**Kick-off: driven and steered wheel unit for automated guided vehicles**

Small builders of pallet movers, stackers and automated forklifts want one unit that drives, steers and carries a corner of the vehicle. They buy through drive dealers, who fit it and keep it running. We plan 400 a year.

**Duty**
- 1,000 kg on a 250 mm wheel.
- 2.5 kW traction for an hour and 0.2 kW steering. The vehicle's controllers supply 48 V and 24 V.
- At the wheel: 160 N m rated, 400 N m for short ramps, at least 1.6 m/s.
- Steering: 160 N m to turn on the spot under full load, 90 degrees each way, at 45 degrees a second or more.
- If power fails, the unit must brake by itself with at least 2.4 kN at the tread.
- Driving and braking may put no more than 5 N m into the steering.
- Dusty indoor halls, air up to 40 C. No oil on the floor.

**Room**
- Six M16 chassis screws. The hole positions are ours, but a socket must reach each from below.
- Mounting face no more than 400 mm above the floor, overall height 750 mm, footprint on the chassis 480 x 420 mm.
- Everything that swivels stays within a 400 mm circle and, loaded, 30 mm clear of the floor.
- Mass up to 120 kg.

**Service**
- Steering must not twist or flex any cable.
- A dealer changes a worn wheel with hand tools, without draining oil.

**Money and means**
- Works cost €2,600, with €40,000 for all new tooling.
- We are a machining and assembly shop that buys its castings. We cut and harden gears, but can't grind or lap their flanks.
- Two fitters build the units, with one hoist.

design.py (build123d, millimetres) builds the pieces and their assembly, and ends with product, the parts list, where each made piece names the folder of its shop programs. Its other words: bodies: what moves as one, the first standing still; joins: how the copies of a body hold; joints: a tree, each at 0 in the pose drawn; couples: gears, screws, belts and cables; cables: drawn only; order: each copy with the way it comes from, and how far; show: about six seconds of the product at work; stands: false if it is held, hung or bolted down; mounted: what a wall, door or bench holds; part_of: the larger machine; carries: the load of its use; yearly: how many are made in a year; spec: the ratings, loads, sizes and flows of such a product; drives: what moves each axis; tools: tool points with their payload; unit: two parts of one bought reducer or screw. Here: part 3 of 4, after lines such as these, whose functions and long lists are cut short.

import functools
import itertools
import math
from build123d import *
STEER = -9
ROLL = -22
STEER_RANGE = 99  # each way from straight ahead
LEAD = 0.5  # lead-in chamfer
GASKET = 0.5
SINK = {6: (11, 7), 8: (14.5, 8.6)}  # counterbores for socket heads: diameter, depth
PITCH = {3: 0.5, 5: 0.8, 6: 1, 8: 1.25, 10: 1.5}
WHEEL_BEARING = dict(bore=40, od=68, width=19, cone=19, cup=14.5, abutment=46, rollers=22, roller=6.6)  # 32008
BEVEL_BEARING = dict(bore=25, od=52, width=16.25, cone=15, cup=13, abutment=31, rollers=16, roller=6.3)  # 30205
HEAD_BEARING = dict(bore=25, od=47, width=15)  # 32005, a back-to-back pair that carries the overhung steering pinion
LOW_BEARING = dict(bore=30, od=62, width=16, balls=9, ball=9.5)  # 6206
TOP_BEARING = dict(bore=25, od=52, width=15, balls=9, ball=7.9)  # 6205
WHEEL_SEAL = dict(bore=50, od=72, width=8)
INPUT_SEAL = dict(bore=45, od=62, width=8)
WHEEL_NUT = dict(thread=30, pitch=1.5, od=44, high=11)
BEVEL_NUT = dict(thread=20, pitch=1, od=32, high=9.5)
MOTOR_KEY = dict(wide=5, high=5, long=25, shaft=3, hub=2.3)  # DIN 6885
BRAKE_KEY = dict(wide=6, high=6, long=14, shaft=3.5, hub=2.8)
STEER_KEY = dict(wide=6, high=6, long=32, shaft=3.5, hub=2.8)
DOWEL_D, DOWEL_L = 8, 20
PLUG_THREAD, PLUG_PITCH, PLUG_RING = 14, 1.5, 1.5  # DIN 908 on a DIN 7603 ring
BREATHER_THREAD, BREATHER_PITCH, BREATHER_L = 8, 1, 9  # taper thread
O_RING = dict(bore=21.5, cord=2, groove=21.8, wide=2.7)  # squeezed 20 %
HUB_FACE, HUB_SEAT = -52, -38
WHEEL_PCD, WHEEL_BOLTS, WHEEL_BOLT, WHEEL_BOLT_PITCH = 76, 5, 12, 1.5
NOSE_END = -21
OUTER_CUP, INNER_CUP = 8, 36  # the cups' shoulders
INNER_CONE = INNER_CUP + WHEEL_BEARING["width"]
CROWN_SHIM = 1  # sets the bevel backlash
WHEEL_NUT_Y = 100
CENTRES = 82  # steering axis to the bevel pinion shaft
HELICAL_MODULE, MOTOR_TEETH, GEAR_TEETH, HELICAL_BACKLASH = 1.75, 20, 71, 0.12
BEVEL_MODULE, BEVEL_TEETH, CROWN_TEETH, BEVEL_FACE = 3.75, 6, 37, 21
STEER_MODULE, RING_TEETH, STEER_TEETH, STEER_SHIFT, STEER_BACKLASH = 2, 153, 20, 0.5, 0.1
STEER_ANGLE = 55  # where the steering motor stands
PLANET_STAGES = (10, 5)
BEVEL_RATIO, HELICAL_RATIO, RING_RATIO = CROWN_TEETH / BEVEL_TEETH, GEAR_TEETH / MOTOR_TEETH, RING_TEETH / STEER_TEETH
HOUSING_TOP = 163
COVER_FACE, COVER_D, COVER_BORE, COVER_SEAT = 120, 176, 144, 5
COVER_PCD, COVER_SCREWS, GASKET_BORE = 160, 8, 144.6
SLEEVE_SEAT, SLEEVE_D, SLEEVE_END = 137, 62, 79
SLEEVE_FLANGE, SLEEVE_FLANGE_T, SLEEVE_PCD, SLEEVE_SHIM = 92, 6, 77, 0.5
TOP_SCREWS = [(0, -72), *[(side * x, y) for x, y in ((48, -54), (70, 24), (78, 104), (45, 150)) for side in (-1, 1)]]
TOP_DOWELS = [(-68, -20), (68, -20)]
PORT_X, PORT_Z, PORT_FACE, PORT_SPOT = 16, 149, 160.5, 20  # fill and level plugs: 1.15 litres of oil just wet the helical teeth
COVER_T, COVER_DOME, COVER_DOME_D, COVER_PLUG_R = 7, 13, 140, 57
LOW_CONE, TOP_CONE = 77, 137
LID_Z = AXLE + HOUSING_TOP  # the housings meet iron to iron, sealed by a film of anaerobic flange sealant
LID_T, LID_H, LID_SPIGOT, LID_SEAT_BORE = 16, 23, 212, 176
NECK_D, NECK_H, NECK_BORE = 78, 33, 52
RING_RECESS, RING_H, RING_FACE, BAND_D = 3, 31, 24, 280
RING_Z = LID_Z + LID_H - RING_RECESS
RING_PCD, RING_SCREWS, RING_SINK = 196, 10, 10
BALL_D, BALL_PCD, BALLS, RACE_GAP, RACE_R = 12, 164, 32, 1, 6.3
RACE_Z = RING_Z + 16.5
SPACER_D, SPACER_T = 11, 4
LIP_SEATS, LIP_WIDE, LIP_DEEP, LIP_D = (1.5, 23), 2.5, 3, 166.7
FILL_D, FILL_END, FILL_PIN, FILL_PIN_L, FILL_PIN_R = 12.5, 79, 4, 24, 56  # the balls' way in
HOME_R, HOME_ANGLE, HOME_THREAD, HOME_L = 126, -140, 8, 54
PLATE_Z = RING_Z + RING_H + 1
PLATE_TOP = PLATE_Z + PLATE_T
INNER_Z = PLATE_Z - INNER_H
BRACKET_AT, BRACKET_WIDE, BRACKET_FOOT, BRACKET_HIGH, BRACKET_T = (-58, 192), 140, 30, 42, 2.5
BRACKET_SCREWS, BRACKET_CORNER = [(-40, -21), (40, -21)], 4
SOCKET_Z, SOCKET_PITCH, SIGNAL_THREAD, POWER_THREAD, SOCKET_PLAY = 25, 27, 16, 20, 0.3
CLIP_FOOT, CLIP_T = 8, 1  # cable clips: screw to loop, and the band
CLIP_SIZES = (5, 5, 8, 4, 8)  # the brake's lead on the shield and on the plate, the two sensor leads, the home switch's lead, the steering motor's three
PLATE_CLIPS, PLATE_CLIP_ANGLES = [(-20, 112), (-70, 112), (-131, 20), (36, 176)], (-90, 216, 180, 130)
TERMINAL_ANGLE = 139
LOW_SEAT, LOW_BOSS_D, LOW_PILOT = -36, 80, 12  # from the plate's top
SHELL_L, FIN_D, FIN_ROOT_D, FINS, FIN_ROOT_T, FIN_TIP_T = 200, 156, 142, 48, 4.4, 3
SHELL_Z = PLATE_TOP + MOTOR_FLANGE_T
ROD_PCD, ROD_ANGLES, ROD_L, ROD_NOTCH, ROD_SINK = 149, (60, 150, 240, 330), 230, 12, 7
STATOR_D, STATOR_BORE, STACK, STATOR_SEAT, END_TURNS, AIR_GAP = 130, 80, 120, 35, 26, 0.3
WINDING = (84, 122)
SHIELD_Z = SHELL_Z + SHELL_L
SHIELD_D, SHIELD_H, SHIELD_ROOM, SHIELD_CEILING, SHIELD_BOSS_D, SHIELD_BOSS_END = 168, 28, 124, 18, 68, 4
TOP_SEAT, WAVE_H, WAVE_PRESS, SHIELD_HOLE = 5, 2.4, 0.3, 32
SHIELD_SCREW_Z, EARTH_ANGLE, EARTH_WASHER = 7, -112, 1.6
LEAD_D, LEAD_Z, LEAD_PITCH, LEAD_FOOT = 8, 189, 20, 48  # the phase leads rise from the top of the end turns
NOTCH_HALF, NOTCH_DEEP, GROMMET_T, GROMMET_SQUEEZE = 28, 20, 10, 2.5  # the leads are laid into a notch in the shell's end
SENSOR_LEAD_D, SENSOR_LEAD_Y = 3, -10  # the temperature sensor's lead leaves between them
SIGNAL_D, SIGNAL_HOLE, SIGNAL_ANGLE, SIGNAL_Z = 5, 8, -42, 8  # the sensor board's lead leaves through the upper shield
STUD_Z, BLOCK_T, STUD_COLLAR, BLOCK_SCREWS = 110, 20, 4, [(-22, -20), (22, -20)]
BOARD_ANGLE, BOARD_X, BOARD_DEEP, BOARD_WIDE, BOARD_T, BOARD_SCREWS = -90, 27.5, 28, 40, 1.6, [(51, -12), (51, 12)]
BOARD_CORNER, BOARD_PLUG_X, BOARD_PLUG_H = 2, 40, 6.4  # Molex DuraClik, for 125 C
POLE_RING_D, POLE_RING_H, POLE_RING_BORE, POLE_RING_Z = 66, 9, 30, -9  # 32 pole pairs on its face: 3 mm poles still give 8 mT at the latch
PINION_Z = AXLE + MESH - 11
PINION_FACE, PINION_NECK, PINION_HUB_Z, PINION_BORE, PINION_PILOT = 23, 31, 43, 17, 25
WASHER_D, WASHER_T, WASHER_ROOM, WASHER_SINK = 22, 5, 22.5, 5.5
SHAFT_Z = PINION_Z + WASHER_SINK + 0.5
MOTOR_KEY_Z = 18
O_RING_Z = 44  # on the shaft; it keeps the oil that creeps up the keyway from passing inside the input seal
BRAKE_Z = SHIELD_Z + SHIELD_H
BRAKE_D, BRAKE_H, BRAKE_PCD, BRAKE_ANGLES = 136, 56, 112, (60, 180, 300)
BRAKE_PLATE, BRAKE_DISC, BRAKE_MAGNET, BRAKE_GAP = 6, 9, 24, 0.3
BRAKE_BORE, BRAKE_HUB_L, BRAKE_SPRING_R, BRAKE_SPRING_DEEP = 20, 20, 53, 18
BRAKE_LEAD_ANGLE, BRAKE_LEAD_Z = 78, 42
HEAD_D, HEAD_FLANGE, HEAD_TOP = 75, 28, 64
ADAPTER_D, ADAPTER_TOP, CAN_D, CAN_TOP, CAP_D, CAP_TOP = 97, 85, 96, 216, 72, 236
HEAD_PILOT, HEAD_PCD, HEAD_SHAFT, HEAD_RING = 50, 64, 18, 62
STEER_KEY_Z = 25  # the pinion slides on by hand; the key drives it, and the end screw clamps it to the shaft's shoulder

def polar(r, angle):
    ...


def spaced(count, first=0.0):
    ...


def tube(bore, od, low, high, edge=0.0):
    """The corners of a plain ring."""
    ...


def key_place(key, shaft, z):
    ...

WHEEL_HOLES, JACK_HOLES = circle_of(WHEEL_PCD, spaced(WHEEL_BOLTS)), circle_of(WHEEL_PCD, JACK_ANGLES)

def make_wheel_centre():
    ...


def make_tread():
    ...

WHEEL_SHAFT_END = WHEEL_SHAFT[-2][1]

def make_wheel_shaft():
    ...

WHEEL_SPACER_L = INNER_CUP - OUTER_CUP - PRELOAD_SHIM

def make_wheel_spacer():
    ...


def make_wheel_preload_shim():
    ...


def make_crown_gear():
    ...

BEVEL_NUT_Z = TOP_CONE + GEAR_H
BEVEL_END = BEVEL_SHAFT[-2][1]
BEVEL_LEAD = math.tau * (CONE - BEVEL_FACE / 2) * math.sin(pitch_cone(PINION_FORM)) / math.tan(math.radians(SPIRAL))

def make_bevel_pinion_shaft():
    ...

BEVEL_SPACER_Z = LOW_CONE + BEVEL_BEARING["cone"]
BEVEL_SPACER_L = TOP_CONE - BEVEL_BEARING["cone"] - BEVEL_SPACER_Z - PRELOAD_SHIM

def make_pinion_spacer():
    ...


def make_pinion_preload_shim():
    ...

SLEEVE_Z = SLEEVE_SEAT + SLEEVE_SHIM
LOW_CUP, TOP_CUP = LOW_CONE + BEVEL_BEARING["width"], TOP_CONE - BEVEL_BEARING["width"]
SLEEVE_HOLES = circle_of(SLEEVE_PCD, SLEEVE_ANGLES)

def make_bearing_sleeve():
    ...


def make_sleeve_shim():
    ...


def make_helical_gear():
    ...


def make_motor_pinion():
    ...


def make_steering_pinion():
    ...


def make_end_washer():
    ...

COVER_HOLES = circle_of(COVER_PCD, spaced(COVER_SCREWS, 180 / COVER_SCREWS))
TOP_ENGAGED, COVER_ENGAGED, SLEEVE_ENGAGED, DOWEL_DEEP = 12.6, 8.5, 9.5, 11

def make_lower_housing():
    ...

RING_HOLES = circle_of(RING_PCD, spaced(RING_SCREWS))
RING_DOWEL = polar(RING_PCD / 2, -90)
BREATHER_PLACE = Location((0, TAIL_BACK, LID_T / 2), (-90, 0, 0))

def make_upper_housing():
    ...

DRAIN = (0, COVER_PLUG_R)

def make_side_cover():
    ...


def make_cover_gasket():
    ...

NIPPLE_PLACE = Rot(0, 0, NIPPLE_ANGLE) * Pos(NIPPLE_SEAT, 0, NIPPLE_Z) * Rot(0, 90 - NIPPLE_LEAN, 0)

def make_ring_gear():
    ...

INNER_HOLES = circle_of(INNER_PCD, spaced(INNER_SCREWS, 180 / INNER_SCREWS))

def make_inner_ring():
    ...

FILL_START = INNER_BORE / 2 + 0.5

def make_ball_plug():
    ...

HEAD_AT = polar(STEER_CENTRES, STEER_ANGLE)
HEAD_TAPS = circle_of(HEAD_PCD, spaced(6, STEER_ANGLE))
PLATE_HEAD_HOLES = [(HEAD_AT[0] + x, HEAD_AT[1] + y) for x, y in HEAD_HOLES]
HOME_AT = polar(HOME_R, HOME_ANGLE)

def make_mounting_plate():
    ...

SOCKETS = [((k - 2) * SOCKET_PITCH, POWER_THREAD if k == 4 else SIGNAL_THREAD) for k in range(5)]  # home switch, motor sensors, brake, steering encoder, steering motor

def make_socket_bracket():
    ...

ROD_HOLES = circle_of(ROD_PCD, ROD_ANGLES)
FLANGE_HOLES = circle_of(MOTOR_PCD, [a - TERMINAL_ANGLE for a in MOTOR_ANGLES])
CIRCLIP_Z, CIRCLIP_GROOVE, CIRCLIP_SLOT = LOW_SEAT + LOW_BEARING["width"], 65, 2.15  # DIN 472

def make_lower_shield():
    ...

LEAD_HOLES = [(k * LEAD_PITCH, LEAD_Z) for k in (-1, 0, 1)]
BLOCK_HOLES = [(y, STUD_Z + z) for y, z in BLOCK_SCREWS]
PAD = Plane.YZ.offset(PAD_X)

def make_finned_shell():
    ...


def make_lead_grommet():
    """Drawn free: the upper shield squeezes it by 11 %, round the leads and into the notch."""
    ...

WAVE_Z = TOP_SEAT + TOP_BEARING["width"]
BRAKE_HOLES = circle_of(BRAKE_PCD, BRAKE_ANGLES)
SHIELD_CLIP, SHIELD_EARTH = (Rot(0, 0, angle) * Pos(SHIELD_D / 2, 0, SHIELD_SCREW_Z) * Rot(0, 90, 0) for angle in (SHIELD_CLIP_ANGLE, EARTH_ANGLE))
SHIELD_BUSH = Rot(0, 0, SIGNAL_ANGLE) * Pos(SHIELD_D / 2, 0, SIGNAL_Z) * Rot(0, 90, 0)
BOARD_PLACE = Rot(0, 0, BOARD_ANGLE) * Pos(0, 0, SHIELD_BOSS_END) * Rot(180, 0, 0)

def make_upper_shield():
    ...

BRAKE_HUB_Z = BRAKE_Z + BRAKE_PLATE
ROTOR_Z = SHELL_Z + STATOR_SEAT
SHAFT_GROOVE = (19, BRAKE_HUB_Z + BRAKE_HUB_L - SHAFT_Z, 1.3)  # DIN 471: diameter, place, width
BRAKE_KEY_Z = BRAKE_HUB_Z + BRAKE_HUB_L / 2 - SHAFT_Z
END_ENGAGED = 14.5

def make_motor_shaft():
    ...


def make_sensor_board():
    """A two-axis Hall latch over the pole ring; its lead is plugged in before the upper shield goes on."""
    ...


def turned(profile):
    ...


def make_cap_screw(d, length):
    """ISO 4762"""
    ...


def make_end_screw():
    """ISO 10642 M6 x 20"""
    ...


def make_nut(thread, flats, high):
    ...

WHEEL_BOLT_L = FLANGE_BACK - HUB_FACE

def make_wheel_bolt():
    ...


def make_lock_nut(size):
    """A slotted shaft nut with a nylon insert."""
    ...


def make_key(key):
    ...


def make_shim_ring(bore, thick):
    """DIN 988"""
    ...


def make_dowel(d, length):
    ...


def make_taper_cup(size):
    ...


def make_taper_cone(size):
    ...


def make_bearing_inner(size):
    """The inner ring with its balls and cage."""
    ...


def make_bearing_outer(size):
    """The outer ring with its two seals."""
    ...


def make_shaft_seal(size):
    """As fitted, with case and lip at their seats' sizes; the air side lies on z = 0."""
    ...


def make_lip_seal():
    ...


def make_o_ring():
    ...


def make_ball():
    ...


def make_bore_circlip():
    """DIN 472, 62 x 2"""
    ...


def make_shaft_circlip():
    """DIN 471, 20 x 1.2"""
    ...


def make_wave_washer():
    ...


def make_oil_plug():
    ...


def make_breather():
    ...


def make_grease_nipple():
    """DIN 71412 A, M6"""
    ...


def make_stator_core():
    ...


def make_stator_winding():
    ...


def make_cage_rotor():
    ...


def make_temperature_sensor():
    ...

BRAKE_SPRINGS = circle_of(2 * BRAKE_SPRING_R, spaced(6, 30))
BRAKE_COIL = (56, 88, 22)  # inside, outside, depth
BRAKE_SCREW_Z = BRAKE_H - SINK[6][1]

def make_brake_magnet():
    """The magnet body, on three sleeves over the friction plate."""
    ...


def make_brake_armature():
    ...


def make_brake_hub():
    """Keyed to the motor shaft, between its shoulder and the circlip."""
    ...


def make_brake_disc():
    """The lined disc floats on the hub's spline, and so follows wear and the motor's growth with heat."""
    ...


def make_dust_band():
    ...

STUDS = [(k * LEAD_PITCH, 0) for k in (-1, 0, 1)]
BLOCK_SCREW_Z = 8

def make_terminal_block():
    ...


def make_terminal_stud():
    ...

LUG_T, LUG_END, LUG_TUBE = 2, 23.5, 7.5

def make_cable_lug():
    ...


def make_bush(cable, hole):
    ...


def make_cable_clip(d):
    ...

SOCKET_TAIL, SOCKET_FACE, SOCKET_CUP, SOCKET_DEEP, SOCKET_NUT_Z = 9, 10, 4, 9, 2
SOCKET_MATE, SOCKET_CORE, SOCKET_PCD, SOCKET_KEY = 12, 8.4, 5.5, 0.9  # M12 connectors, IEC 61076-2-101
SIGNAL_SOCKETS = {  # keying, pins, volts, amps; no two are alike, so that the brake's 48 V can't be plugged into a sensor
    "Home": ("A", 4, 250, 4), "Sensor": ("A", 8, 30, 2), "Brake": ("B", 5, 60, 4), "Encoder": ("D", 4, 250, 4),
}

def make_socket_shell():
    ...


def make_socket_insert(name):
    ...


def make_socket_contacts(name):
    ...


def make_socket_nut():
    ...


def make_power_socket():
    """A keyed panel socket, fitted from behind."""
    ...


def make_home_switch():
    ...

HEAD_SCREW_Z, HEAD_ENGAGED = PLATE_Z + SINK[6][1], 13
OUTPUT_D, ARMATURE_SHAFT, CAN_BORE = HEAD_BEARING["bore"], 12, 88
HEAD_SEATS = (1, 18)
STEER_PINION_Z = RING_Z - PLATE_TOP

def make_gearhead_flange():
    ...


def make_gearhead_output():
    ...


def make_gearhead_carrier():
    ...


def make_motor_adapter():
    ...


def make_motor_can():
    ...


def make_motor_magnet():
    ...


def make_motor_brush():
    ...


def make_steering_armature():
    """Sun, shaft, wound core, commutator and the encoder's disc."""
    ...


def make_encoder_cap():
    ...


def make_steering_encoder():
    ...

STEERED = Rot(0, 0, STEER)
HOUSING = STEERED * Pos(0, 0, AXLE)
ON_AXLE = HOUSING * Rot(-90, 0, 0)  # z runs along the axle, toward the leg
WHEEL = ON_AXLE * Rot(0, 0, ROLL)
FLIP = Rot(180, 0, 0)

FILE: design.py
BEVEL_TURN = (ROLL + 90) * BEVEL_RATIO - 90 + 180 / BEVEL_TEETH
LEG = HOUSING * Pos(0, CENTRES, 0)
BEVEL = LEG * Rot(0, 0, BEVEL_TURN)
ROTOR = STEERED * Rot(0, 0, 90 + 180 / MOTOR_TEETH - (BEVEL_TURN - 270) * HELICAL_RATIO)
MOTOR = Rot(0, 0, TERMINAL_ANGLE)
TERMINALS = MOTOR * Pos(0, 0, SHELL_Z) * PAD.location
SHIELD = MOTOR * Pos(0, 0, SHIELD_Z)
BRAKE = MOTOR * Pos(0, 0, BRAKE_Z)
HEAD = Pos(*HEAD_AT, PLATE_TOP)
OUTPUT = HEAD * Rot(0, 0, STEER_ANGLE + 180 + 180 / STEER_TEETH - (STEER - STEER_ANGLE) * RING_RATIO)
BRACKET = Pos(*BRACKET_AT, PLATE_TOP)
COVER = ON_AXLE * Pos(0, 0, COVER_FACE + GASKET)
PORTS = [HOUSING * Location((x, PORT_FACE, PORT_Z), (-90, 0, 0)) for x in (-PORT_X, PORT_X)]
PLUG_SEATS = [COVER * Pos(*DRAIN, COVER_DOME), *PORTS]
STUD_SEATS = [TERMINALS * Pos(x, STUD_Z, BLOCK_T) for x, _ in STUDS]
SOCKET_SEATS = [BRACKET * Location((x, -BRACKET_T, SOCKET_Z), (-90, 0, 0)) for x, _ in SOCKETS]
CLIP_SEATS = [SHIELD * SHIELD_CLIP * Rot(0, 0, -90), *[Pos(x, y, PLATE_TOP) * Rot(0, 0, angle) for (x, y), angle in zip(PLATE_CLIPS, PLATE_CLIP_ANGLES)]]
END_SEATS = [ROTOR * Pos(0, 0, PINION_Z + WASHER_SINK - WASHER_T), OUTPUT * Pos(0, 0, STEER_PINION_Z + WASHER_SINK - WASHER_T)]
TEMPERATURE = MOTOR * Rot(0, 0, -54) * Pos(sum(WINDING) / 4, 0, ROTOR_Z + STACK + END_TURNS)
WHEEL_BEARINGS = [ON_AXLE * Pos(0, 0, OUTER_CUP) * FLIP, ON_AXLE * Pos(0, 0, INNER_CUP)]
BEVEL_BEARINGS = [LEG * Pos(0, 0, LOW_CUP) * FLIP, LEG * Pos(0, 0, TOP_CUP)]

if __name__ == "__main__":
    m5x16, m6x16, m8x20, m8x30 = (make_cap_screw(*size) for size in ((5, 16), (6, 16), (8, 20), (8, 30)))
    m3x8, m5_rod, m6x30, m6x60 = (make_cap_screw(*size) for size in ((3, 8), (5, ROD_L), (6, 30), (6, 60)))
    wheel_cup, wheel_cone, bevel_cup, bevel_cone = (make(size) for size in (WHEEL_BEARING, BEVEL_BEARING) for make in (make_taper_cup, make_taper_cone))
    wheel_bolt, dowel = make_wheel_bolt(), make_dowel(DOWEL_D, DOWEL_L)
    oil_plug, plug_ring, end_washer, end_screw = make_oil_plug(), turned(tube(PLUG_THREAD + 0.2, 18, 0, PLUG_RING)), make_end_washer(), make_end_screw()
    ball, spacer, lip_seal = make_ball(), turned(tube(0, SPACER_D, -SPACER_T / 2, SPACER_T / 2, 0.3)), make_lip_seal()
    brake_spring = turned(tube(5, 8, 0, BRAKE_SPRING_DEEP + BRAKE_GAP))
    stud, lug, stud_washer, stud_nut = make_terminal_stud(), make_cable_lug(), turned(tube(8.4, 16, 0, 1.6)), make_nut(8, 13, 6.8)
    clip, bundle_clip, clip_washer, earth_washer = make_cable_clip(CLIP_SIZES[0]), make_cable_clip(CLIP_SIZES[4]), turned(tube(5.3, 10, 0, 1)), turned(tube(6.4, 12, 0, EARTH_WASHER))
    socket_shell, socket_nut, on_bracket = make_socket_shell(), make_socket_nut(), Pos(0, 0, BRACKET_T - SOCKET_NUT_Z)
    head_bearing, magnet, brush = turned(tube(OUTPUT_D + 0.04, HEAD_BEARING["od"], 0, HEAD_BEARING["width"], 0.5)), make_motor_magnet(), make_motor_brush()

    assembly = Compound(children=[
        Pos(0, 0, PLATE_Z) * make_mounting_plate(),  # Mounting plate-1
        Pos(0, 0, INNER_Z) * make_inner_ring(),  # Inner ring-1
        *[Pos(x, y, PLATE_TOP - SINK[8][1]) * m8x30 for x, y in INNER_HOLES],  # Slewing screw
        *[Pos(0, 0, INNER_Z + z) * lip_seal for z in LIP_SEATS],  # Lip seal
        Location((FILL_START, 0, RACE_Z), (0, 90, 0)) * make_ball_plug(),  # Ball plug-1
        Pos(FILL_PIN_R, 0, PLATE_Z - FILL_PIN_L - 1) * make_dowel(FILL_PIN, FILL_PIN_L),  # Plug pin-1
        *[Pos(*polar(BALL_PCD / 2, a), RACE_Z) * ball for a in spaced(BALLS)],  # Ball
        *[Rot(0, 0, a) * Location((BALL_PCD / 2, 0, RACE_Z), (90, 0, 0)) * spacer for a in spaced(BALLS, 180 / BALLS)],  # Ball spacer
        STEERED * Pos(0, 0, RING_Z) * make_ring_gear(),  # Ring gear-1
        *[STEERED * Pos(x, y, RING_Z + RING_H - RING_SINK) * m8x30 for x, y in RING_HOLES],  # Ring screw
        STEERED * Pos(0, 0, RING_Z) * NIPPLE_PLACE * Pos(0, 0, 0.8) * make_grease_nipple(),  # Grease nipple-1
        STEERED * Pos(0, 0, LID_Z) * make_upper_housing(),  # Upper housing-1
        STEERED * Pos(0, 0, LID_Z + NECK_H) * FLIP * make_shaft_seal(INPUT_SEAL),  # Input seal-1
        *[STEERED * Pos(x, y, LID_Z + LID_T - SINK[8][1]) * m8x20 for x, y in TOP_SCREWS],  # Housing screw
        *[HOUSING * Pos(x, y, HOUSING_TOP - DOWEL_DEEP + 1) * dowel for x, y in TOP_DOWELS],  # Dowel
        STEERED * Pos(*RING_DOWEL, LID_Z + LID_H - DOWEL_DEEP + 1) * dowel,  # Dowel-3
        HOUSING * make_lower_housing(),  # Lower housing-1
        ON_AXLE * Pos(0, 0, COVER_FACE) * make_cover_gasket(),  # Cover gasket-1
        COVER * make_side_cover(),  # Side cover-1
        *[COVER * Pos(x, y, COVER_T) * m6x16 for x, y in COVER_HOLES],  # Cover screw
        *[seat * plug_ring for seat in PLUG_SEATS],  # Plug ring
        *[seat * Pos(0, 0, PLUG_RING) * oil_plug for seat in PLUG_SEATS],  # Oil plug
        STEERED * Pos(0, 0, LID_Z) * BREATHER_PLACE * Pos(0, 0, 0.8) * make_breather(),  # Breather-1
        LEG * Pos(0, 0, SLEEVE_SEAT) * make_sleeve_shim(),  # Sleeve shim-1
        LEG * Pos(0, 0, SLEEVE_Z) * make_bearing_sleeve(),  # Bearing sleeve-1
        *[LEG * Pos(x, y, SLEEVE_Z + SLEEVE_FLANGE_T) * m6x16 for x, y in SLEEVE_HOLES],  # Sleeve screw
        *[place * bevel_cup for place in BEVEL_BEARINGS],  # Pinion bearing cup
        *[place * bevel_cone for place in BEVEL_BEARINGS],  # Pinion bearing cone
        BEVEL * make_bevel_pinion_shaft(),  # Bevel pinion shaft-1
        BEVEL * Pos(0, 0, BEVEL_SPACER_Z) * make_pinion_spacer(),  # Pinion spacer-1
        BEVEL * Pos(0, 0, BEVEL_SPACER_Z + BEVEL_SPACER_L) * make_pinion_preload_shim(),  # Pinion preload shim-1
        BEVEL * Pos(0, 0, TOP_CONE) * make_helical_gear(),  # Helical gear-1
        BEVEL * Pos(0, 0, BEVEL_NUT_Z) * make_lock_nut(BEVEL_NUT),  # Pinion lock nut-1
        *[place * wheel_cup for place in WHEEL_BEARINGS],  # Wheel bearing cup
        *[place * wheel_cone for place in WHEEL_BEARINGS],  # Wheel bearing cone

        ON_AXLE * Pos(0, 0, NOSE_END) * make_shaft_seal(WHEEL_SEAL),  # Wheel seal-1
        WHEEL * make_wheel_shaft(),  # Wheel shaft-1
        WHEEL * Pos(0, 0, OUTER_CUP) * make_wheel_spacer(),  # Wheel spacer-1
        WHEEL * Pos(0, 0, OUTER_CUP + WHEEL_SPACER_L) * make_wheel_preload_shim(),  # Wheel preload shim-1
        WHEEL * Pos(0, 0, INNER_CONE) * make_shim_ring(WHEEL_BEARING["bore"], CROWN_SHIM),  # Crown shim-1
        WHEEL * Pos(0, 0, CENTRES) * FLIP * make_crown_gear(),  # Crown gear-1
        WHEEL * Pos(0, 0, WHEEL_NUT_Y) * make_lock_nut(WHEEL_NUT),  # Wheel lock nut-1
        WHEEL * make_wheel_centre(),  # Wheel centre-1
        WHEEL * make_tread(),  # Tread-1
        *[WHEEL * Pos(x, y, HUB_FACE) * FLIP * wheel_bolt for x, y in WHEEL_HOLES],  # Wheel bolt
        MOTOR * Pos(0, 0, PLATE_TOP) * make_lower_shield(),  # Lower shield-1
        *[MOTOR * Pos(x, y, SHELL_Z) * m8x30 for x, y in FLANGE_HOLES],  # Motor screw
        Pos(0, 0, PLATE_TOP + LOW_SEAT) * make_bearing_outer(LOW_BEARING),  # Drive bearing outer ring-1
        Pos(0, 0, PLATE_TOP + LOW_SEAT) * make_bearing_inner(LOW_BEARING),  # Drive bearing inner ring-1
        Pos(0, 0, PLATE_TOP + CIRCLIP_Z) * make_bore_circlip(),  # Bearing circlip-1
        MOTOR * Pos(0, 0, SHELL_Z) * make_finned_shell(),  # Finned shell-1
        MOTOR * Pos(0, 0, ROTOR_Z) * make_stator_core(),  # Stator core-1
        MOTOR * Pos(0, 0, ROTOR_Z) * make_stator_winding(),  # Stator winding-1
        TEMPERATURE * make_temperature_sensor(),  # Temperature sensor-1
        ROTOR * Pos(0, 0, SHAFT_Z) * make_motor_shaft(),  # Motor shaft-1
        ROTOR * Pos(0, 0, ROTOR_Z) * make_cage_rotor(),  # Cage rotor-1
        ROTOR * Pos(0, 0, SHIELD_Z + POLE_RING_Z) * turned(tube(POLE_RING_BORE, POLE_RING_D, 0, POLE_RING_H, LEAD)),  # Pole ring-1
        ROTOR * Pos(0, 0, SHAFT_Z) * key_place(MOTOR_KEY, PINION_BORE, MOTOR_KEY_Z) * make_key(MOTOR_KEY),  # Motor key-1
        Pos(0, 0, SHAFT_Z + O_RING_Z + O_RING["wide"] / 2) * make_o_ring(),  # Pinion O-ring-1
        ROTOR * Pos(0, 0, PINION_Z) * make_motor_pinion(),  # Motor pinion-1
        *[seat * end_washer for seat in END_SEATS],  # End washer
        *[seat * FLIP * end_screw for seat in END_SEATS],  # End screw
        Pos(0, 0, SHIELD_Z + TOP_SEAT) * make_bearing_outer(TOP_BEARING),  # Top bearing outer ring-1
        Pos(0, 0, SHIELD_Z + TOP_SEAT) * make_bearing_inner(TOP_BEARING),  # Top bearing inner ring-1
        Pos(0, 0, SHIELD_Z + WAVE_Z - WAVE_PRESS / 2) * make_wave_washer(),  # Wave washer-1
        SHIELD * make_upper_shield(),  # Upper shield-1
        *[SHIELD * Pos(x, y, SHIELD_H - ROD_SINK) * m5_rod for x, y in ROD_HOLES],  # Tie rod
        *[SHIELD * SHIELD_EARTH * Pos(0, 0, z) * earth_washer for z in (0, EARTH_WASHER)],  # Earth washer
        SHIELD * SHIELD_EARTH * Pos(0, 0, 2 * EARTH_WASHER) * m6x16,  # Earth screw-1
        SHIELD * BOARD_PLACE * make_sensor_board(),  # Sensor board-1
        *[SHIELD * BOARD_PLACE * Pos(x, y, BOARD_T) * m3x8 for x, y in BOARD_SCREWS],  # Board screw
        TERMINALS * Pos(0, 0, -GROMMET_T) * make_lead_grommet(),  # Lead grommet-1
        SHIELD * SHIELD_BUSH * make_bush(SIGNAL_D, SIGNAL_HOLE),  # Signal bush-1
        TERMINALS * Pos(0, STUD_Z) * make_terminal_block(),  # Terminal block-1
        *[TERMINALS * Pos(x, y, BLOCK_SCREW_Z) * m5x16 for x, y in BLOCK_HOLES],  # Block screw
        *[seat * stud for seat in STUD_SEATS],  # Terminal stud
        *[seat * Pos(0, 0, STUD_COLLAR) * Rot(0, 0, 90) * lug for seat in STUD_SEATS],  # Cable lug
        *[seat * Pos(0, 0, STUD_COLLAR + LUG_T) * stud_washer for seat in STUD_SEATS],  # Terminal washer
        *[seat * Pos(0, 0, STUD_COLLAR + LUG_T + 1.6) * stud_nut for seat in STUD_SEATS],  # Terminal nut
        BRAKE * make_brake_magnet(),  # Brake magnet-1
        BRAKE * turned(tube(*BRAKE_COIL[:2], BRAKE_MAGNET + 1, BRAKE_MAGNET + BRAKE_COIL[2])),  # Brake coil-1
        BRAKE * make_brake_armature(),  # Brake armature-1
        *[BRAKE * Pos(x, y, BRAKE_MAGNET - BRAKE_GAP) * brake_spring for x, y in BRAKE_SPRINGS],  # Brake spring
        ROTOR * Pos(0, 0, BRAKE_Z) * make_brake_disc(),  # Brake disc-1
        ROTOR * Pos(0, 0, BRAKE_HUB_Z) * make_brake_hub(),  # Brake hub-1
        ROTOR * Pos(0, 0, SHAFT_Z) * key_place(BRAKE_KEY, BRAKE_BORE, BRAKE_KEY_Z) * make_key(BRAKE_KEY),  # Brake key-1
        Pos(0, 0, SHAFT_Z + SHAFT_GROOVE[1]) * make_shaft_circlip(),  # Brake circlip-1
        *[BRAKE * Pos(x, y, BRAKE_SCREW_Z) * m6x60 for x, y in BRAKE_HOLES],  # Brake screw
        BRAKE * make_dust_band(),  # Dust band-1
        HEAD * make_gearhead_flange(),  # Gearhead flange-1
        *[HEAD * Pos(0, 0, z) * head_bearing for z in HEAD_SEATS],  # Gearhead bearing
        HEAD * turned(tube(HEAD_RING, HEAD_D, HEAD_FLANGE, HEAD_TOP, 0.3)),  # Gearhead ring-1
        OUTPUT * make_gearhead_output(),  # Gearhead output-1
        HEAD * make_gearhead_carrier(),  # Gearhead carrier-1
        HEAD * make_motor_adapter(),  # Steering motor adapter-1
        HEAD * make_motor_can(),  # Steering motor can-1
        *[HEAD * Rot(0, 0, a) * magnet for a in (20, 200)],  # Steering motor magnet
        *[HEAD * Rot(0, 0, a) * brush for a in (0, 180)],  # Steering motor brush
        HEAD * make_steering_armature(),  # Steering motor armature-1
        HEAD * Rot(0, 0, 90) * make_steering_encoder(),  # Steering encoder-1
        HEAD * make_encoder_cap(),  # Steering motor cap-1
        *[Pos(x, y, HEAD_SCREW_Z) * FLIP * m6x30 for x, y in PLATE_HEAD_HOLES],  # Gearhead screw
        OUTPUT * key_place(STEER_KEY, HEAD_SHAFT, STEER_PINION_Z + STEER_KEY_Z) * make_key(STEER_KEY),  # Steering key-1
        OUTPUT * Pos(0, 0, STEER_PINION_Z) * make_steering_pinion(),  # Steering pinion-1
        Pos(*HOME_AT, PLATE_Z) * make_home_switch(),  # Home switch-1
        Pos(*HOME_AT, PLATE_TOP) * make_nut(HOME_THREAD, 13, 4),  # Home switch nut-1
        BRACKET * make_socket_bracket(),  # Socket bracket-1
        *[BRACKET * Pos(x, y, BRACKET_T) * m6x16 for x, y in BRACKET_SCREWS],  # Bracket screw
        SOCKET_SEATS[0] * socket_shell,  # Home socket shell-1
        SOCKET_SEATS[0] * make_socket_insert("Home"),  # Home socket insert-1
        SOCKET_SEATS[0] * make_socket_contacts("Home"),  # Home socket contacts-1
        SOCKET_SEATS[0] * on_bracket * socket_nut,  # Home socket nut-1
        SOCKET_SEATS[1] * socket_shell,  # Sensor socket shell-1
        SOCKET_SEATS[1] * make_socket_insert("Sensor"),  # Sensor socket insert-1
        SOCKET_SEATS[1] * make_socket_contacts("Sensor"),  # Sensor socket contacts-1
        SOCKET_SEATS[1] * on_bracket * socket_nut,  # Sensor socket nut-1
        SOCKET_SEATS[2] * socket_shell,  # Brake socket shell-1
        SOCKET_SEATS[2] * make_socket_insert("Brake"),  # Brake socket insert-1
        SOCKET_SEATS[2] * make_socket_contacts("Brake"),  # Brake socket contacts-1
        SOCKET_SEATS[2] * on_bracket * socket_nut,  # Brake socket nut-1
        SOCKET_SEATS[3] * socket_shell,  # Encoder socket shell-1
        SOCKET_SEATS[3] * make_socket_insert("Encoder"),  # Encoder socket insert-1
        SOCKET_SEATS[3] * make_socket_contacts("Encoder"),  # Encoder socket contacts-1
        SOCKET_SEATS[3] * on_bracket * socket_nut,  # Encoder socket nut-1
        SOCKET_SEATS[4] * make_power_socket(),  # Power socket-1
        SOCKET_SEATS[4] * Pos(0, 0, BRACKET_T) * make_nut(POWER_THREAD, 24, 3),  # Power socket nut-1
        *[seat * clip for seat in CLIP_SEATS[:2]],  # Cable clip
        CLIP_SEATS[3] * make_cable_clip(CLIP_SIZES[3]),  # Small clip-1
        *[seat * bundle_clip for seat in CLIP_SEATS[2::2]],  # Bundle clip
        *[seat * Pos(0, 0, 2 * CLIP_T) * clip_washer for seat in CLIP_SEATS],  # Clip washer
        *[seat * Pos(0, 0, 2 * CLIP_T + 1) * m5x16 for seat in CLIP_SEATS],  # Clip screw
    ])


# ================================================================ product
def at(place, x=0.0, y=0.0, z=0.0):
    return [round(v, 3) for v in (place * Pos(x, y, z)).position]


def way(place, x=0.0, y=0.0, z=1.0):
    return [round(v, 5) for v in (place * Pos(x, y, z)).position - place.position]


def copies(name, count):
    return [f"{name}-{k + 1}" for k in range(count)]


def thread(male, d, pitch, low, high, x=0.0, y=0.0):
    return {"male": male, "d": d, "pitch": pitch, "from": [x, y, low], "to": [x, y, high]}


def cable(d, finish, *corners):
    """A lead on the frame that runs straight between its corners and rounds each with 3.3 diameters."""
    points = [Vector(*corner) for corner in corners]
    through = [(points[0], (points[1] - points[0]).normalized())]
    for before, corner, after in zip(points, points[1:], points[2:]):
        come, go = (corner - before).normalized(), (after - corner).normalized()
        half = math.radians(come.get_angle(go)) / 2
        leg = 3.3 * d * math.tan(half)
        middle = corner + (go - come).normalized() * 3.3 * d * (1 / math.cos(half) - 1)
        through += [(corner - come * leg, come), (middle, (come + go).normalized()), (corner + go * leg, go)]
    through.append((points[-1], (points[-1] - points[-2]).normalized()))
    return {"d": d, "finish": finish, "through": [["frame", [round(v, 2) for v in point], [round(v, 4) for v in heading]] for point, heading in through]}


def on_can(r, angle, z):
    return at(HEAD, *polar(r, angle), z)


def in_clip(k, along, side=0.0, up=0.0):
    loop = CLIP_SIZES[k] / 2 + CLIP_T
    return at(CLIP_SEATS[k], side - CLIP_FOOT - loop, along, loop + up)


def into_socket(k, side=0.0):
    return at(SOCKET_SEATS[k], side, 0, -SOCKET_TAIL - 24), at(SOCKET_SEATS[k], side, 0, -SOCKET_TAIL - SOCKET_CUP * (k < len(SIGNAL_SOCKETS)))


def made(folder, material, finish, **more):
    return {"folder": folder, "material": material, "finish": finish, **more}


def bought(name, material, finish, grams, **more):
    return {"bought": name, "material": material, "finish": finish, "grams": grams, **more}


def screw(size, finish="blackened steel"):
    return {"bought": f"ISO4762 {size}", "finish": finish}


def signal_socket(name):
    unit = "circular connector M12 {}, {} pins, panel, rear mount, {} V, {} A".format(*SIGNAL_SOCKETS[name])
    return {
        f"{name} socket shell": bought(unit, "brass, nickel plated", "nickel", 17.1,
                                       threads=[thread(True, SIGNAL_THREAD, 1.5, 0, SOCKET_FACE), thread(False, SOCKET_MATE, 1, SOCKET_FACE - SOCKET_DEEP, SOCKET_FACE)]),
        f"{name} socket insert": bought(unit, "pa66", "black plastic", 2),
        f"{name} socket contacts": bought(unit, "brass, gold plated", "gold", {4: 0.77, 5: 0.96, 8: 1.13}[SIGNAL_SOCKETS[name][1]]),
        f"{name} socket nut": bought(unit, "brass, nickel plated", "nickel", 2.8, threads=[thread(False, SIGNAL_THREAD, 1.5, SOCKET_NUT_Z, SOCKET_NUT_Z + 3)]),
    }


def p_clip(d, grams):
    return bought(f"P-clip {d} mm, band 12 wide, coated steel, M5", "steel DC01", "black plastic", grams)


def shim_ring(bearing, thick, grams):
    return bought(f"shim ring {bearing['bore']} x {bearing['bore'] + 10} x {thick}, steel, DIN 988", "steel DC01", "steel", grams)


def parallel_key(key, grams):
    return bought(f"parallel key DIN6885 A {key['wide']} x {key['high']} x {key['long']}, steel C45", "steel C45", "bright steel", grams)


BLACK, GEAR_STEEL, SHAFT_STEEL, RACE_STEEL = "#17181c paint", "case-hardening steel 16MnCr5", "alloy steel 42CrMo4", "bearing steel 100Cr6"
TAPER_32008, TAPER_30205 = "taper roller bearing 32008, 40 x 68 x 19", "taper roller bearing 30205, 25 x 52 x 16.25"
BALL_6206, BALL_6205 = "ball bearing 6206-2RS, 30 x 62 x 16", "ball bearing 6205-2RS, 25 x 52 x 15"
STATOR = "induction motor stator, wound, 130 x 80 x 120, three-phase 32 V 65 A, 2.5 kW at 3000 rpm for 60 min"
SPRING_BRAKE = "spring-applied brake 16 N m, 48 V 30 W, bore 20, 136 x 56, flange"
GEARMOTOR = "planetary gear motor 24 V 200 W 13 A, gearbox 50:1, 22.5 N m at 66 rpm, with 48-pulse encoder, output on two 32005 for 2.5 kN of side load at 45 mm"
TERMINAL_BLOCK = "motor terminal block, three M8 studs, 200 A"
INWARD, OUTWARD, ABOVE, BELOW = way(ON_AXLE), way(ON_AXLE, z=-1), [0, 0, 1], [0, 0, -1]
AT_PAD = way(TERMINALS)
GEARMOTOR_FIXED = ["Gearhead flange-1", *copies("Gearhead bearing", 2), "Gearhead ring-1", "Steering motor adapter-1", "Steering motor can-1", *copies("Steering motor magnet", 2),
                   *copies("Steering motor brush", 2), "Steering encoder-1", "Steering motor cap-1"]
CLIPS = [*copies("Cable clip", 2), "Bundle clip-1", "Small clip-1", "Bundle clip-2"]
RACE_FILL = sorted([*zip(spaced(BALLS), copies("Ball", BALLS)), *zip(spaced(BALLS, 180 / BALLS), copies("Ball spacer", BALLS))], key=lambda item: -min(item[0], 360 - item[0]))


def put(names, heading=None, travel=40, **more):
    step = {"put": [names] if isinstance(names, str) else names, **more}
    return {**step, "from": heading, "travel": travel} if heading else step


def fitted(name, place, reach=12, out=(0, 0, 0)):
    """A key goes sideways into its seat."""
    path = [[reach * v for v in way(place, 1, 0, 0)]]
    return {"put": [name], "path": path + [list(out)] * any(out)}


product = {
    "name": "AGV steering drive wheel unit",
    "yearly": 400,
    "pieces": {
        "Mounting plate": made("mounting_plate", "mild steel S235", "#45484a paint"),
        "Inner ring": made("inner_ring", SHAFT_STEEL, "blackened steel"),
        "Ring gear": made("ring_gear", SHAFT_STEEL, "blackened steel"),
        "Ball plug": made("ball_plug", SHAFT_STEEL, "blackened steel"),
        "Upper housing": made("upper_housing", "cast iron", BLACK),
        "Lower housing": made("lower_housing", "cast iron", BLACK),
        "Side cover": made("side_cover", "cast iron", BLACK),
        "Cover gasket": made("cover_gasket", "card", "dark grey card"),  # oil-proof gasket paper
        "Bearing sleeve": made("bearing_sleeve", "steel C45", "bright steel"),
        "Sleeve shim": made("sleeve_shim", "steel DC01", "bright steel"),
        "Bevel pinion shaft": made("bevel_pinion_shaft", GEAR_STEEL, "bright steel", threads=[thread(True, BEVEL_NUT["thread"], BEVEL_NUT["pitch"], BEVEL_NUT_Z, BEVEL_END)]),
        "Pinion spacer": made("pinion_spacer", "steel C45", "bright steel"),
        "Pinion preload shim": made("pinion_preload_shim", "steel DC01", "bright steel"),
        "Helical gear": made("helical_gear", GEAR_STEEL, "bright steel"),
        "Crown gear": made("crown_gear", GEAR_STEEL, "bright steel"),
        "Wheel shaft": made("wheel_shaft", SHAFT_STEEL, "#66625c steel", threads=[thread(True, WHEEL_NUT["thread"], WHEEL_NUT["pitch"], WHEEL_NUT_Y, WHEEL_SHAFT_END)]),
        "Wheel spacer": made("wheel_spacer", "steel C45", "bright steel"),
        "Wheel preload shim": made("wheel_preload_shim", "steel DC01", "bright steel"),
        "Wheel centre": made("wheel_centre", "cast iron", BLACK),
        "Tread": made("tread", "rubber PU", "#dcae1c rubber"),  # a casting grade (AU) of 93 Shore A, which sinks 2 mm under 1,000 kg
        "Lower shield": made("lower_shield", "aluminium A356", BLACK),
        "Upper shield": made("upper_shield", "aluminium A356", "#1c1f28 paint"),
        "Finned shell": made("finned_shell", "aluminium 6063-T6", "bright aluminium"),
        "Lead grommet": made("lead_grommet", "rubber NBR", "black rubber"),
        "Motor shaft": made("motor_shaft", SHAFT_STEEL, "bright steel"),
        "Motor pinion": made("motor_pinion", GEAR_STEEL, "bright steel"),
        "Steering pinion": made("steering_pinion", GEAR_STEEL, "blackened steel"),
        "End washer": made("end_washer", "steel C45", "blackened steel"),
        "Socket bracket": made("socket_bracket", "steel DC01", BLACK),
        "Sensor board": made("sensor_board", "FR4", "green"),
        # Screws that go into tapped holes, but for the earth screw, are set with thread-locking compound; only the two that turn have it as a join
        "Slewing screw": screw("M8x30"), "Ring screw": screw("M8x30"), "Housing screw": screw("M8x20"), "Motor screw": screw("M8x30"),
        "Cover screw": screw("M6x16"), "Sleeve screw": screw("M6x16"), "Brake screw": screw("M6x60"), "Gearhead screw": screw("M6x30"), "Bracket screw": screw("M6x16"),
        "Tie rod": bought(f"motor through bolt M5 x {ROD_L}, socket head, class 8.8", "bolt steel 23MnB4", "blackened steel", 37, threads=[thread(True, 5, PITCH[5], 22 - ROD_L, -ROD_L)]),
        "Block screw": screw("M5x16", "zinc steel"), "Clip screw": screw("M5x16", "zinc steel"), "Board screw": screw("M3x8", "zinc steel"), "Earth screw": screw("M6x16", "zinc steel"),
        "End screw": {"bought": "ISO10642 M6x20", "finish": "blackened steel"},
        "Earth washer": {"bought": "ISO7089 M6"},
        "Clip washer": {"bought": "ISO7089 M5"},
        "Terminal washer": {"bought": "ISO7089 M8", "finish": "brass"},
        "Terminal nut": {"bought": "ISO4032 M8", "finish": "brass"},
        "Home switch nut": {"bought": "ISO4035 M8x1"},
        "Dowel": {"bought": f"ISO2338 {DOWEL_D}x{DOWEL_L}"},
        "Plug pin": {"bought": f"ISO2338 {FILL_PIN}x{FILL_PIN_L}"},
        "Ball": {"bought": f"BALL {BALL_D}"},
        "Ball spacer": bought(f"slewing ring ball spacer {SPACER_D} x {SPACER_T}", "PA6", "white plastic", 0.5),
        "Lip seal": bought("slewing ring lip seal 156 x 167, nbr", "rubber NBR", "black rubber", 6),
        "Wheel bolt": bought("flanged wheel bolt M12x1.5 x 28, class 10.9, yellow zinc", "bolt steel 23MnB4", "#c9ad72 zinc steel", 62, threads=[thread(True, WHEEL_BOLT, WHEEL_BOLT_PITCH, 0, -WHEEL_BOLT_L)]),
        "Wheel lock nut": bought("self-locking shaft nut GUK M30x1.5", "steel C45", "zinc steel", 55, threads=[thread(False, WHEEL_NUT["thread"], WHEEL_NUT["pitch"], 0, WHEEL_NUT["high"])]),
        "Pinion lock nut": bought("self-locking shaft nut GUK M20x1", "steel C45", "zinc steel", 29, threads=[thread(False, BEVEL_NUT["thread"], BEVEL_NUT["pitch"], 0, BEVEL_NUT["high"])]),
        "Motor key": parallel_key(MOTOR_KEY, 4.7), "Brake key": parallel_key(BRAKE_KEY, 3.6), "Steering key": parallel_key(STEER_KEY, 8.6),
        "Crown shim": shim_ring(WHEEL_BEARING, CROWN_SHIM, 5.5),
        "Wheel bearing cup": bought(TAPER_32008, RACE_STEEL, "ground steel", 89), "Wheel bearing cone": bought(TAPER_32008, RACE_STEEL, "ground steel", 181),
        "Pinion bearing cup": bought(TAPER_30205, RACE_STEEL, "ground steel", 50), "Pinion bearing cone": bought(TAPER_30205, RACE_STEEL, "ground steel", 100),
        "Drive bearing outer ring": bought(BALL_6206, RACE_STEEL, "ground steel", 105), "Drive bearing inner ring": bought(BALL_6206, RACE_STEEL, "ground steel", 95),
        "Top bearing outer ring": bought(BALL_6205, RACE_STEEL, "ground steel", 68), "Top bearing inner ring": bought(BALL_6205, RACE_STEEL, "ground steel", 60),
        "Wave washer": bought("wave spring washer for bearing 6205, 51.6 x 43.5 x 0.6, 3.6 free, 100 N at 2.4", "spring steel", "bright steel", 2.9, flexible=True),
        "Bearing circlip": bought("bore circlip DIN 472 62 x 2, groove 65 x 2.15", "spring steel", "blackened steel", 12, flexible=True),
        "Brake circlip": bought("shaft circlip DIN 471 20 x 1.2, groove 19 x 1.3", "spring steel", "blackened steel", 1.3, flexible=True),
        "Wheel seal": bought("rotary shaft seal 50 x 72 x 8, type AS, nbr", "rubber NBR", "black rubber", 37),
        "Input seal": bought("rotary shaft seal 45 x 62 x 8, type AS, nbr", "rubber NBR", "black rubber", 25),
        "Pinion O-ring": {"bought": f"ORING {O_RING['bore']}x{O_RING['cord']}", "material": "rubber NBR"},
        "Oil plug": bought("screw plug DIN908 M14x1.5, steel, hexagon socket 6", "mild steel S235", "zinc steel", 18, threads=[thread(True, PLUG_THREAD, PLUG_PITCH, -2.25, -12)]),
        "Plug ring": bought("flat sealing ring DIN 7603 14 x 18 x 1.5, copper, for M14", "copper", "copper", 1.3),
        "Breather": bought("gearbox breather valve M8x1 taper, brass", "brass C360", "brass", 8, threads=[thread(True, BREATHER_THREAD, BREATHER_PITCH, 0, -BREATHER_L)]),
        "Grease nipple": bought("grease nipple M6, DIN 71412 A, straight", "brass C360", "brass", 3.1, threads=[thread(True, 6, 1, 0, -5.5)]),
        "Stator core": bought(STATOR, "electrical steel M400-50A", "dark grey steel", 5750), "Stator winding": bought(STATOR, "copper", "copper", 2700),
        "Cage rotor": bought("induction motor cage rotor 79.4 x 32 x 120", "electrical steel M400-50A", "steel", 3600),
        "Temperature sensor": bought("winding temperature sensor KTY84-130, potted in resin", "bakelite", "black plastic", 1),
        "Pole ring": bought("magnetic encoder ring 66 x 30 x 9, axial, 32 pole pairs", "mild steel S235", "black magnetic face on steel", 150),
        "Signal bush": bought("rubber cable bush 5 in 8", "rubber NBR", "black rubber", 0.5),
        "Terminal block": bought(TERMINAL_BLOCK, "bakelite", "black plastic", 65),
        "Terminal stud": bought(TERMINAL_BLOCK, "brass C360", "brass", 20, threads=[thread(True, 8, PITCH[8], STUD_COLLAR, STUD_COLLAR + 22)]),
        "Cable lug": bought("bare ring terminal 16 mm2, M8", "copper", "tin", 4.5),
        "Brake magnet": bought(SPRING_BRAKE, "mild steel S235", "bright zinc steel", 3100), "Brake coil": bought(SPRING_BRAKE, "copper", "copper", 420),
        "Brake armature": bought(SPRING_BRAKE, "mild steel S235", "grey steel", 850), "Brake spring": bought(SPRING_BRAKE, "spring steel", "steel", 2.5),
        "Brake disc": bought(SPRING_BRAKE, "aluminium 6061-T6", "black linings", 160), "Brake hub": bought(SPRING_BRAKE, "steel C45", "bright steel", 95),
        "Dust band": bought("rubber dust band for brake size 136", "rubber NBR", "#2a2d36 rubber", 35),
        "Gearhead flange": bought(GEARMOTOR, "aluminium 6061-T6", "#c8c8c2 aluminium", 245, threads=[thread(False, 6, PITCH[6], 0, HEAD_ENGAGED + 3, x, y) for x, y in HEAD_TAPS]),
        "Gearhead bearing": bought(GEARMOTOR, RACE_STEEL, "ground steel", 110), "Gearhead ring": bought(GEARMOTOR, SHAFT_STEEL, "#323c46 paint", 390),
        "Gearhead output": bought(GEARMOTOR, GEAR_STEEL, "ground steel", 430, threads=[thread(False, 6, PITCH[6], STEER_PINION_Z + WASHER_SINK + 0.5, STEER_PINION_Z + WASHER_SINK + END_ENGAGED + 3.5)]),
        "Gearhead carrier": bought(GEARMOTOR, GEAR_STEEL, "ground steel", 225),
        "Steering motor adapter": bought(GEARMOTOR, "aluminium A380", "#b4b4ae aluminium", 270), "Steering motor can": bought(GEARMOTOR, "steel DC01", "#3a454f paint", 1250),
        "Steering motor magnet": bought(GEARMOTOR, "ferrite", "dark grey", 280), "Steering motor brush": bought(GEARMOTOR, "carbon", "dark grey", 12),
        "Steering motor armature": bought(GEARMOTOR, "electrical steel M400-50A", "copper", 1650),
        "Steering encoder": bought(GEARMOTOR, "PBT-GF30", "black plastic", 8), "Steering motor cap": bought(GEARMOTOR, "aluminium 6061-T6", "bright aluminium", 50),
        "Home switch": bought("inductive proximity switch M8x1, 24 V PNP, 2 mm", "brass C360", "nickel", 16, threads=[thread(True, HOME_THREAD, 1, 0, HOME_L - 10)]),
        **{piece: entry for name in SIGNAL_SOCKETS for piece, entry in signal_socket(name).items()},
        "Power socket": bought("circular power connector M17, 2 pins, panel, rear mount, 60 V, 30 A", "brass C360", "nickel", 34, threads=[thread(True, POWER_THREAD, 1.5, 0, 11)]),
        "Power socket nut": bought("hex lock nut M20x1.5, 24 across flats", "brass C360", "nickel", 4.5, threads=[thread(False, POWER_THREAD, 1.5, 0, 3)]),
        "Cable clip": p_clip(CLIP_SIZES[0], 3), "Small clip": p_clip(CLIP_SIZES[3], 2.8), "Bundle clip": p_clip(CLIP_SIZES[4], 3.8),
    },
    "bodies": {
        "frame": ["Mounting plate-1"],
        "gearbox": [  # balls and spacers go round at half the ring's speed
            "Ring gear-1", *copies("Ring screw", RING_SCREWS), "Grease nipple-1", *copies("Ball", BALLS), *copies("Ball spacer", BALLS), "Upper housing-1", "Input seal-1",
            *copies("Housing screw", len(TOP_SCREWS)), *copies("Dowel", 3), "Lower housing-1", "Cover gasket-1", "Side cover-1", *copies("Cover screw", COVER_SCREWS),
            *copies("Plug ring", 3), *copies("Oil plug", 3), "Breather-1", "Sleeve shim-1", "Bearing sleeve-1", *copies("Sleeve screw", 4), *copies("Pinion bearing cup", 2),
            *copies("Wheel bearing cup", 2), "Wheel seal-1",
        ],
        "wheel": ["Wheel shaft-1", *copies("Wheel bearing cone", 2), "Wheel spacer-1", "Wheel preload shim-1", "Crown shim-1", "Crown gear-1", "Wheel lock nut-1", "Wheel centre-1", "Tread-1", *copies("Wheel bolt", WHEEL_BOLTS)],
        "bevel shaft": ["Bevel pinion shaft-1", *copies("Pinion bearing cone", 2), "Pinion spacer-1", "Pinion preload shim-1", "Helical gear-1", "Pinion lock nut-1"],
        "rotor": ["Motor shaft-1", "Cage rotor-1", "Pole ring-1", "Motor key-1", "Pinion O-ring-1", "Motor pinion-1", "End washer-1", "End screw-1", "Drive bearing inner ring-1", "Top bearing inner ring-1",
                  "Brake disc-1", "Brake hub-1", "Brake key-1", "Brake circlip-1"],
        "steering pinion": ["Gearhead output-1", "Steering key-1", "Steering pinion-1", "End washer-2", "End screw-2"],
        "steering carrier": ["Gearhead carrier-1"],
        "steering rotor": ["Steering motor armature-1"],
    },
    "joins": [
        ["Tread-1", "Wheel centre-1", "overmould"],
        ["End screw-1", "Motor shaft-1", "glue"], ["End screw-2", "Gearhead output-1", "glue"],
        *[[f"Wheel bearing cup-{k}", "Lower housing-1", "press"] for k in (1, 2)], ["Wheel bearing cone-1", "Wheel shaft-1", "press"],
        *[[f"Pinion bearing cup-{k}", "Bearing sleeve-1", "press"] for k in (1, 2)], ["Pinion bearing cone-1", "Bevel pinion shaft-1", "press"],
        ["Wheel seal-1", "Lower housing-1", "press"], ["Input seal-1", "Upper housing-1", "press"],
        ["Dowel-1", "Lower housing-1", "press"], ["Dowel-2", "Lower housing-1", "press"], ["Dowel-3", "Upper housing-1", "press"], ["Plug pin-1", "Inner ring-1", "press"],
        ["Stator core-1", "Finned shell-1", "press"], ["Cage rotor-1", "Motor shaft-1", "press"], ["Pole ring-1", "Motor shaft-1", "glue"],  # the shell is shrunk on hot
        ["Drive bearing inner ring-1", "Motor shaft-1", "press"], ["Top bearing inner ring-1", "Motor shaft-1", "press"],
        *[[f"{name} socket insert-1", f"{name} socket {part}-1", "glue"] for name in SIGNAL_SOCKETS for part in ("shell", "contacts")],  # potted as sold
        ["Temperature sensor-1", "Stator winding-1", "glue"], ["Dust band-1", "Brake magnet-1", "press"],  # the band is stretched on
        ["Signal bush-1", "Upper shield-1", "press"],
    ],
    "joints": [
        {"name": "steer", "type": "hinge", "on": "frame", "moves": "gearbox", "at": [0, 0, RACE_Z], "axis": ABOVE, "range": [-STEER_RANGE - STEER, STEER_RANGE - STEER]},
        {"name": "wheel", "type": "hinge", "on": "gearbox", "moves": "wheel", "at": at(ON_AXLE, z=OUTER_CUP), "axis": INWARD},
        {"name": "bevel shaft", "type": "hinge", "on": "gearbox", "moves": "bevel shaft", "at": at(LEG, z=LOW_CUP), "axis": ABOVE},
        {"name": "rotor", "type": "hinge", "on": "gearbox", "moves": "rotor", "at": [0, 0, PLATE_TOP + LOW_SEAT], "axis": ABOVE},  # its bearings are on the frame, but its turn counts from the gearbox
        {"name": "steering pinion", "type": "hinge", "on": "frame", "moves": "steering pinion", "at": at(HEAD, z=15), "axis": ABOVE},
        {"name": "steering carrier", "type": "hinge", "on": "frame", "moves": "steering carrier", "at": at(HEAD, z=HEAD_TOP - 6), "axis": ABOVE},
        {"name": "steering rotor", "type": "hinge", "on": "frame", "moves": "steering rotor", "at": at(HEAD, z=ADAPTER_TOP), "axis": ABOVE},
    ],
    "couples": [
        {"follows": "bevel shaft", "drive": "wheel", "ratio": BEVEL_RATIO, "between": ["Bevel pinion shaft-1", "Crown gear-1"]},
        {"follows": "rotor", "drive": "bevel shaft", "ratio": -HELICAL_RATIO, "between": ["Motor pinion-1", "Helical gear-1"]},
        {"follows": "steering pinion", "drive": "steer", "ratio": -RING_RATIO, "between": ["Steering pinion-1", "Ring gear-1"]},
        {"follows": "steering carrier", "drive": "steering pinion", "ratio": PLANET_STAGES[1], "between": ["Gearhead carrier-1", "Gearhead output-1"], "unit": True},
        {"follows": "steering rotor", "drive": "steering carrier", "ratio": PLANET_STAGES[0], "between": ["Steering motor armature-1", "Gearhead carrier-1"], "unit": True},
    ],
    "drives": [
        # 0.56 N m at 3300 rpm (twice that at 26 A), through 382.5 : 1 at 77 %
        {"joint": "steer", "by": ["Steering motor can-1", "Steering motor armature-1"], "rated": 164, "peak": 328, "speed": 52},
        # 8 N m at 3000 rpm (22.2 N m at 180 A), through 21.9 : 1 at 93 %: 1.8 m/s
        {"joint": "wheel", "by": ["Stator core-1", "Cage rotor-1"], "rated": 160, "peak": 450, "speed": 820, "brake": True, "with": "steer"},
    ],
    "tools": [{"on": "Mounting plate-1", "at": [0, 0, PLATE_TOP], "payload_kg": 1000}],

    # The vehicle's controllers feed the unit through a fuse and a contactor; its stop button drops both motors and the brake's coil, and the springs stop the wheel.
    # Traction rail, 48 V battery through the inverter, 65 A (180 A peak): three M8 studs, three 16 mm2 leads to the winding.
    # Brake rail, 48 V 0.63 A from the inverter's brake output: brake socket, one two-core lead to the coil.
    # Steering rail, 24 V 13 A (26 A peak) from the steering controller: power socket, two 2.5 mm2 leads to the brushes.
    # Sensor rail, 12 V 30 mA from the inverter: sensor socket, one four-core lead to the sensor board (speed A and B), one two-core lead to the winding's temperature sensor.
    # Steering sensors, 24 V 40 mA from the steering controller: encoder socket to the encoder, home socket to the home switch.
    # The vehicle's bonding strap goes between the earth screw's washers. Its cover guards the open ring gear and the studs.
    "cables": [
        *[cable(LEAD_D, "#d8b060 rubber", at(MOTOR, LEAD_FOOT, x, ROTOR_Z + STACK + END_TURNS), at(MOTOR, LEAD_FOOT + LEAD_D, x, SHELL_Z + y), at(TERMINALS, x, y, BLOCK_T + STUD_COLLAR + LUG_TUBE / 2),
                at(TERMINALS, x, STUD_Z + LUG_END, BLOCK_T + STUD_COLLAR + LUG_TUBE / 2)) for x, y in LEAD_HOLES],
        cable(SIGNAL_D, "black rubber", at(SHIELD * BOARD_PLACE, BOARD_PLUG_X, -BOARD_WIDE / 2, BOARD_T + BOARD_PLUG_H / 2), at(SHIELD * SHIELD_BUSH, z=-25), at(SHIELD * SHIELD_BUSH, z=19),
              in_clip(2, 26, -1.5), in_clip(2, -22, -1.5), *into_socket(1, 2)),
        cable(SENSOR_LEAD_D, "white plastic", at(TEMPERATURE, 0, 7, 1.5), at(TEMPERATURE, 0, 15, 2), at(TERMINALS, SENSOR_LEAD_Y, LEAD_Z, -40), at(TERMINALS, SENSOR_LEAD_Y, LEAD_Z, 25),
              at(TERMINALS, -42, LEAD_Z, 25), in_clip(2, 26, 2.5), in_clip(2, -19, 2.5), *into_socket(1, -2.6)),
        cable(SIGNAL_D, "black rubber", (*polar(BRAKE_D / 2, BRAKE_LEAD_ANGLE), BRAKE_Z + BRAKE_LEAD_Z), in_clip(0, SHIELD_SCREW_Z - SHIELD_H - BRAKE_LEAD_Z), in_clip(0, SHELL_L - 23),
              in_clip(1, 36), in_clip(1, -17), *into_socket(2)),
        cable(4, "black rubber", (*HOME_AT, PLATE_Z + HOME_L), (HOME_AT[0] - 2.4, HOME_AT[1] + 3.2, PLATE_Z + HOME_L + 4.2), (HOME_AT[0] - 14.5, HOME_AT[1] + 19.5, PLATE_Z + HOME_L + 4.2),
              (HOME_AT[0] - 14.5, HOME_AT[1] + 19.5, PLATE_TOP + 3), in_clip(3, 40), in_clip(3, -90), *into_socket(0)),
        cable(3.5, "black rubber", on_can(20, -125, CAP_TOP), on_can(21, -114, CAP_TOP + 6), on_can(41, -78, CAP_TOP + 6), on_can(41, -78, CAN_TOP + 2.5),
              *[on_can(44, a, CAN_TOP + 2.5) for a in (-118, -155, -192)], on_can(55, 122, CAN_TOP + 2.5), in_clip(4, -38, 1.8, 1.3), in_clip(4, 29, 1.8, 1.3), *into_socket(4, 2.5)),
        cable(3.5, "black rubber", on_can(CAP_D / 2, -58, CAP_TOP - 9), on_can(46, -42, CAP_TOP - 11), *[on_can(44, a, CAN_TOP + 2.5) for a in (-5, 32, 69)],
              on_can(55, 112, CAN_TOP + 2.5), in_clip(4, -38, -1.8, 1.3), in_clip(4, 34, -1.8, 1.3), *into_socket(4, -2.5)),
        cable(4, "grey rubber", on_can(CAP_D / 2, 103, CAP_TOP - 8), on_can(55, 103, CAP_TOP - 8), in_clip(4, -46, 0, -2), in_clip(4, 52, 0, -2), *into_socket(3)),
    ],
    "order": [
        put("Lower housing-1"),
        put(["Wheel bearing cup-1", "Wheel bearing cone-1"], OUTWARD, 40),
        put("Wheel seal-1", OUTWARD, 20),
        put("Wheel shaft-1", OUTWARD, 160),
        put("Wheel spacer-1", INWARD, 130),
        put("Wheel preload shim-1", INWARD, 95),
        put(["Wheel bearing cup-2", "Wheel bearing cone-2"], INWARD, 95),
        put("Crown shim-1", INWARD, 75),
        put("Crown gear-1", INWARD, 75),
        put("Wheel lock nut-1", INWARD, 30),
        {"group": "pinion cartridge", "steps": [
            put("Bevel pinion shaft-1"),
            put(["Pinion bearing cup-1", "Pinion bearing cone-1"], ABOVE, 105),
            put("Pinion spacer-1", ABOVE, 90),
            put("Pinion preload shim-1", ABOVE, 60),
            put("Bearing sleeve-1", ABOVE, 100),
            put(["Pinion bearing cup-2", "Pinion bearing cone-2"], ABOVE, 60),
        ]},
        put("Sleeve shim-1", ABOVE, 40),
        put("@pinion cartridge", path=[[0, 0, 25], [0, 0, 105]], lead=BEVEL_LEAD, at=at(LEG)),  # the spiral pinion winds into mesh
        put(copies("Sleeve screw", 4), ABOVE, 50),
        put("Helical gear-1", ABOVE, 45),
        put("Pinion lock nut-1", ABOVE, 20),
        put("Cover gasket-1", INWARD, 20),
        put("Side cover-1", INWARD, 20),
        put(copies("Cover screw", COVER_SCREWS), INWARD, 25),
        put(copies("Plug ring", 3), INWARD, 10),
        put(copies("Oil plug", 3), INWARD, 20),
        put(copies("Dowel", 2), ABOVE, 20),
        put("Upper housing-1", ABOVE, 30),
        put(copies("Housing screw", len(TOP_SCREWS)), ABOVE, 45),
        put("Breather-1", INWARD, 20),
        put(["Input seal-1", "Dowel-3"], ABOVE, 25),
        {"group": "slewing ring", "steps": [
            put("Inner ring-1"),
            put(copies("Lip seal", 2), in_place="opened"),  # stretched into their grooves
            put("Ring gear-1", BELOW, 40),
            *[put(name, turn={"at": [0, 0, RACE_Z], "axis": ABOVE, "angle": -a if a <= 180 else 360 - a}, path=[[-60, 0, 0], [0, 0, 40]]) for a, name in RACE_FILL[:-1]],
            put("Ball-1", path=[[-60, 0, 0], [0, 0, 40]], aside={"Ball spacer-1": [0, 0.7, 0], f"Ball spacer-{BALLS}": [0, -0.7, 0]}),  # the row has 2.4 mm to give
            put("Ball plug-1", path=[[-45, 0, 0], [0, 0, 40]]),
            put("Plug pin-1", ABOVE, 35),
            put("Grease nipple-1", path=[way(STEERED * NIPPLE_PLACE, z=5.6), [0, 0, 25]]),
        ]},
        put("@slewing ring", ABOVE, 30),
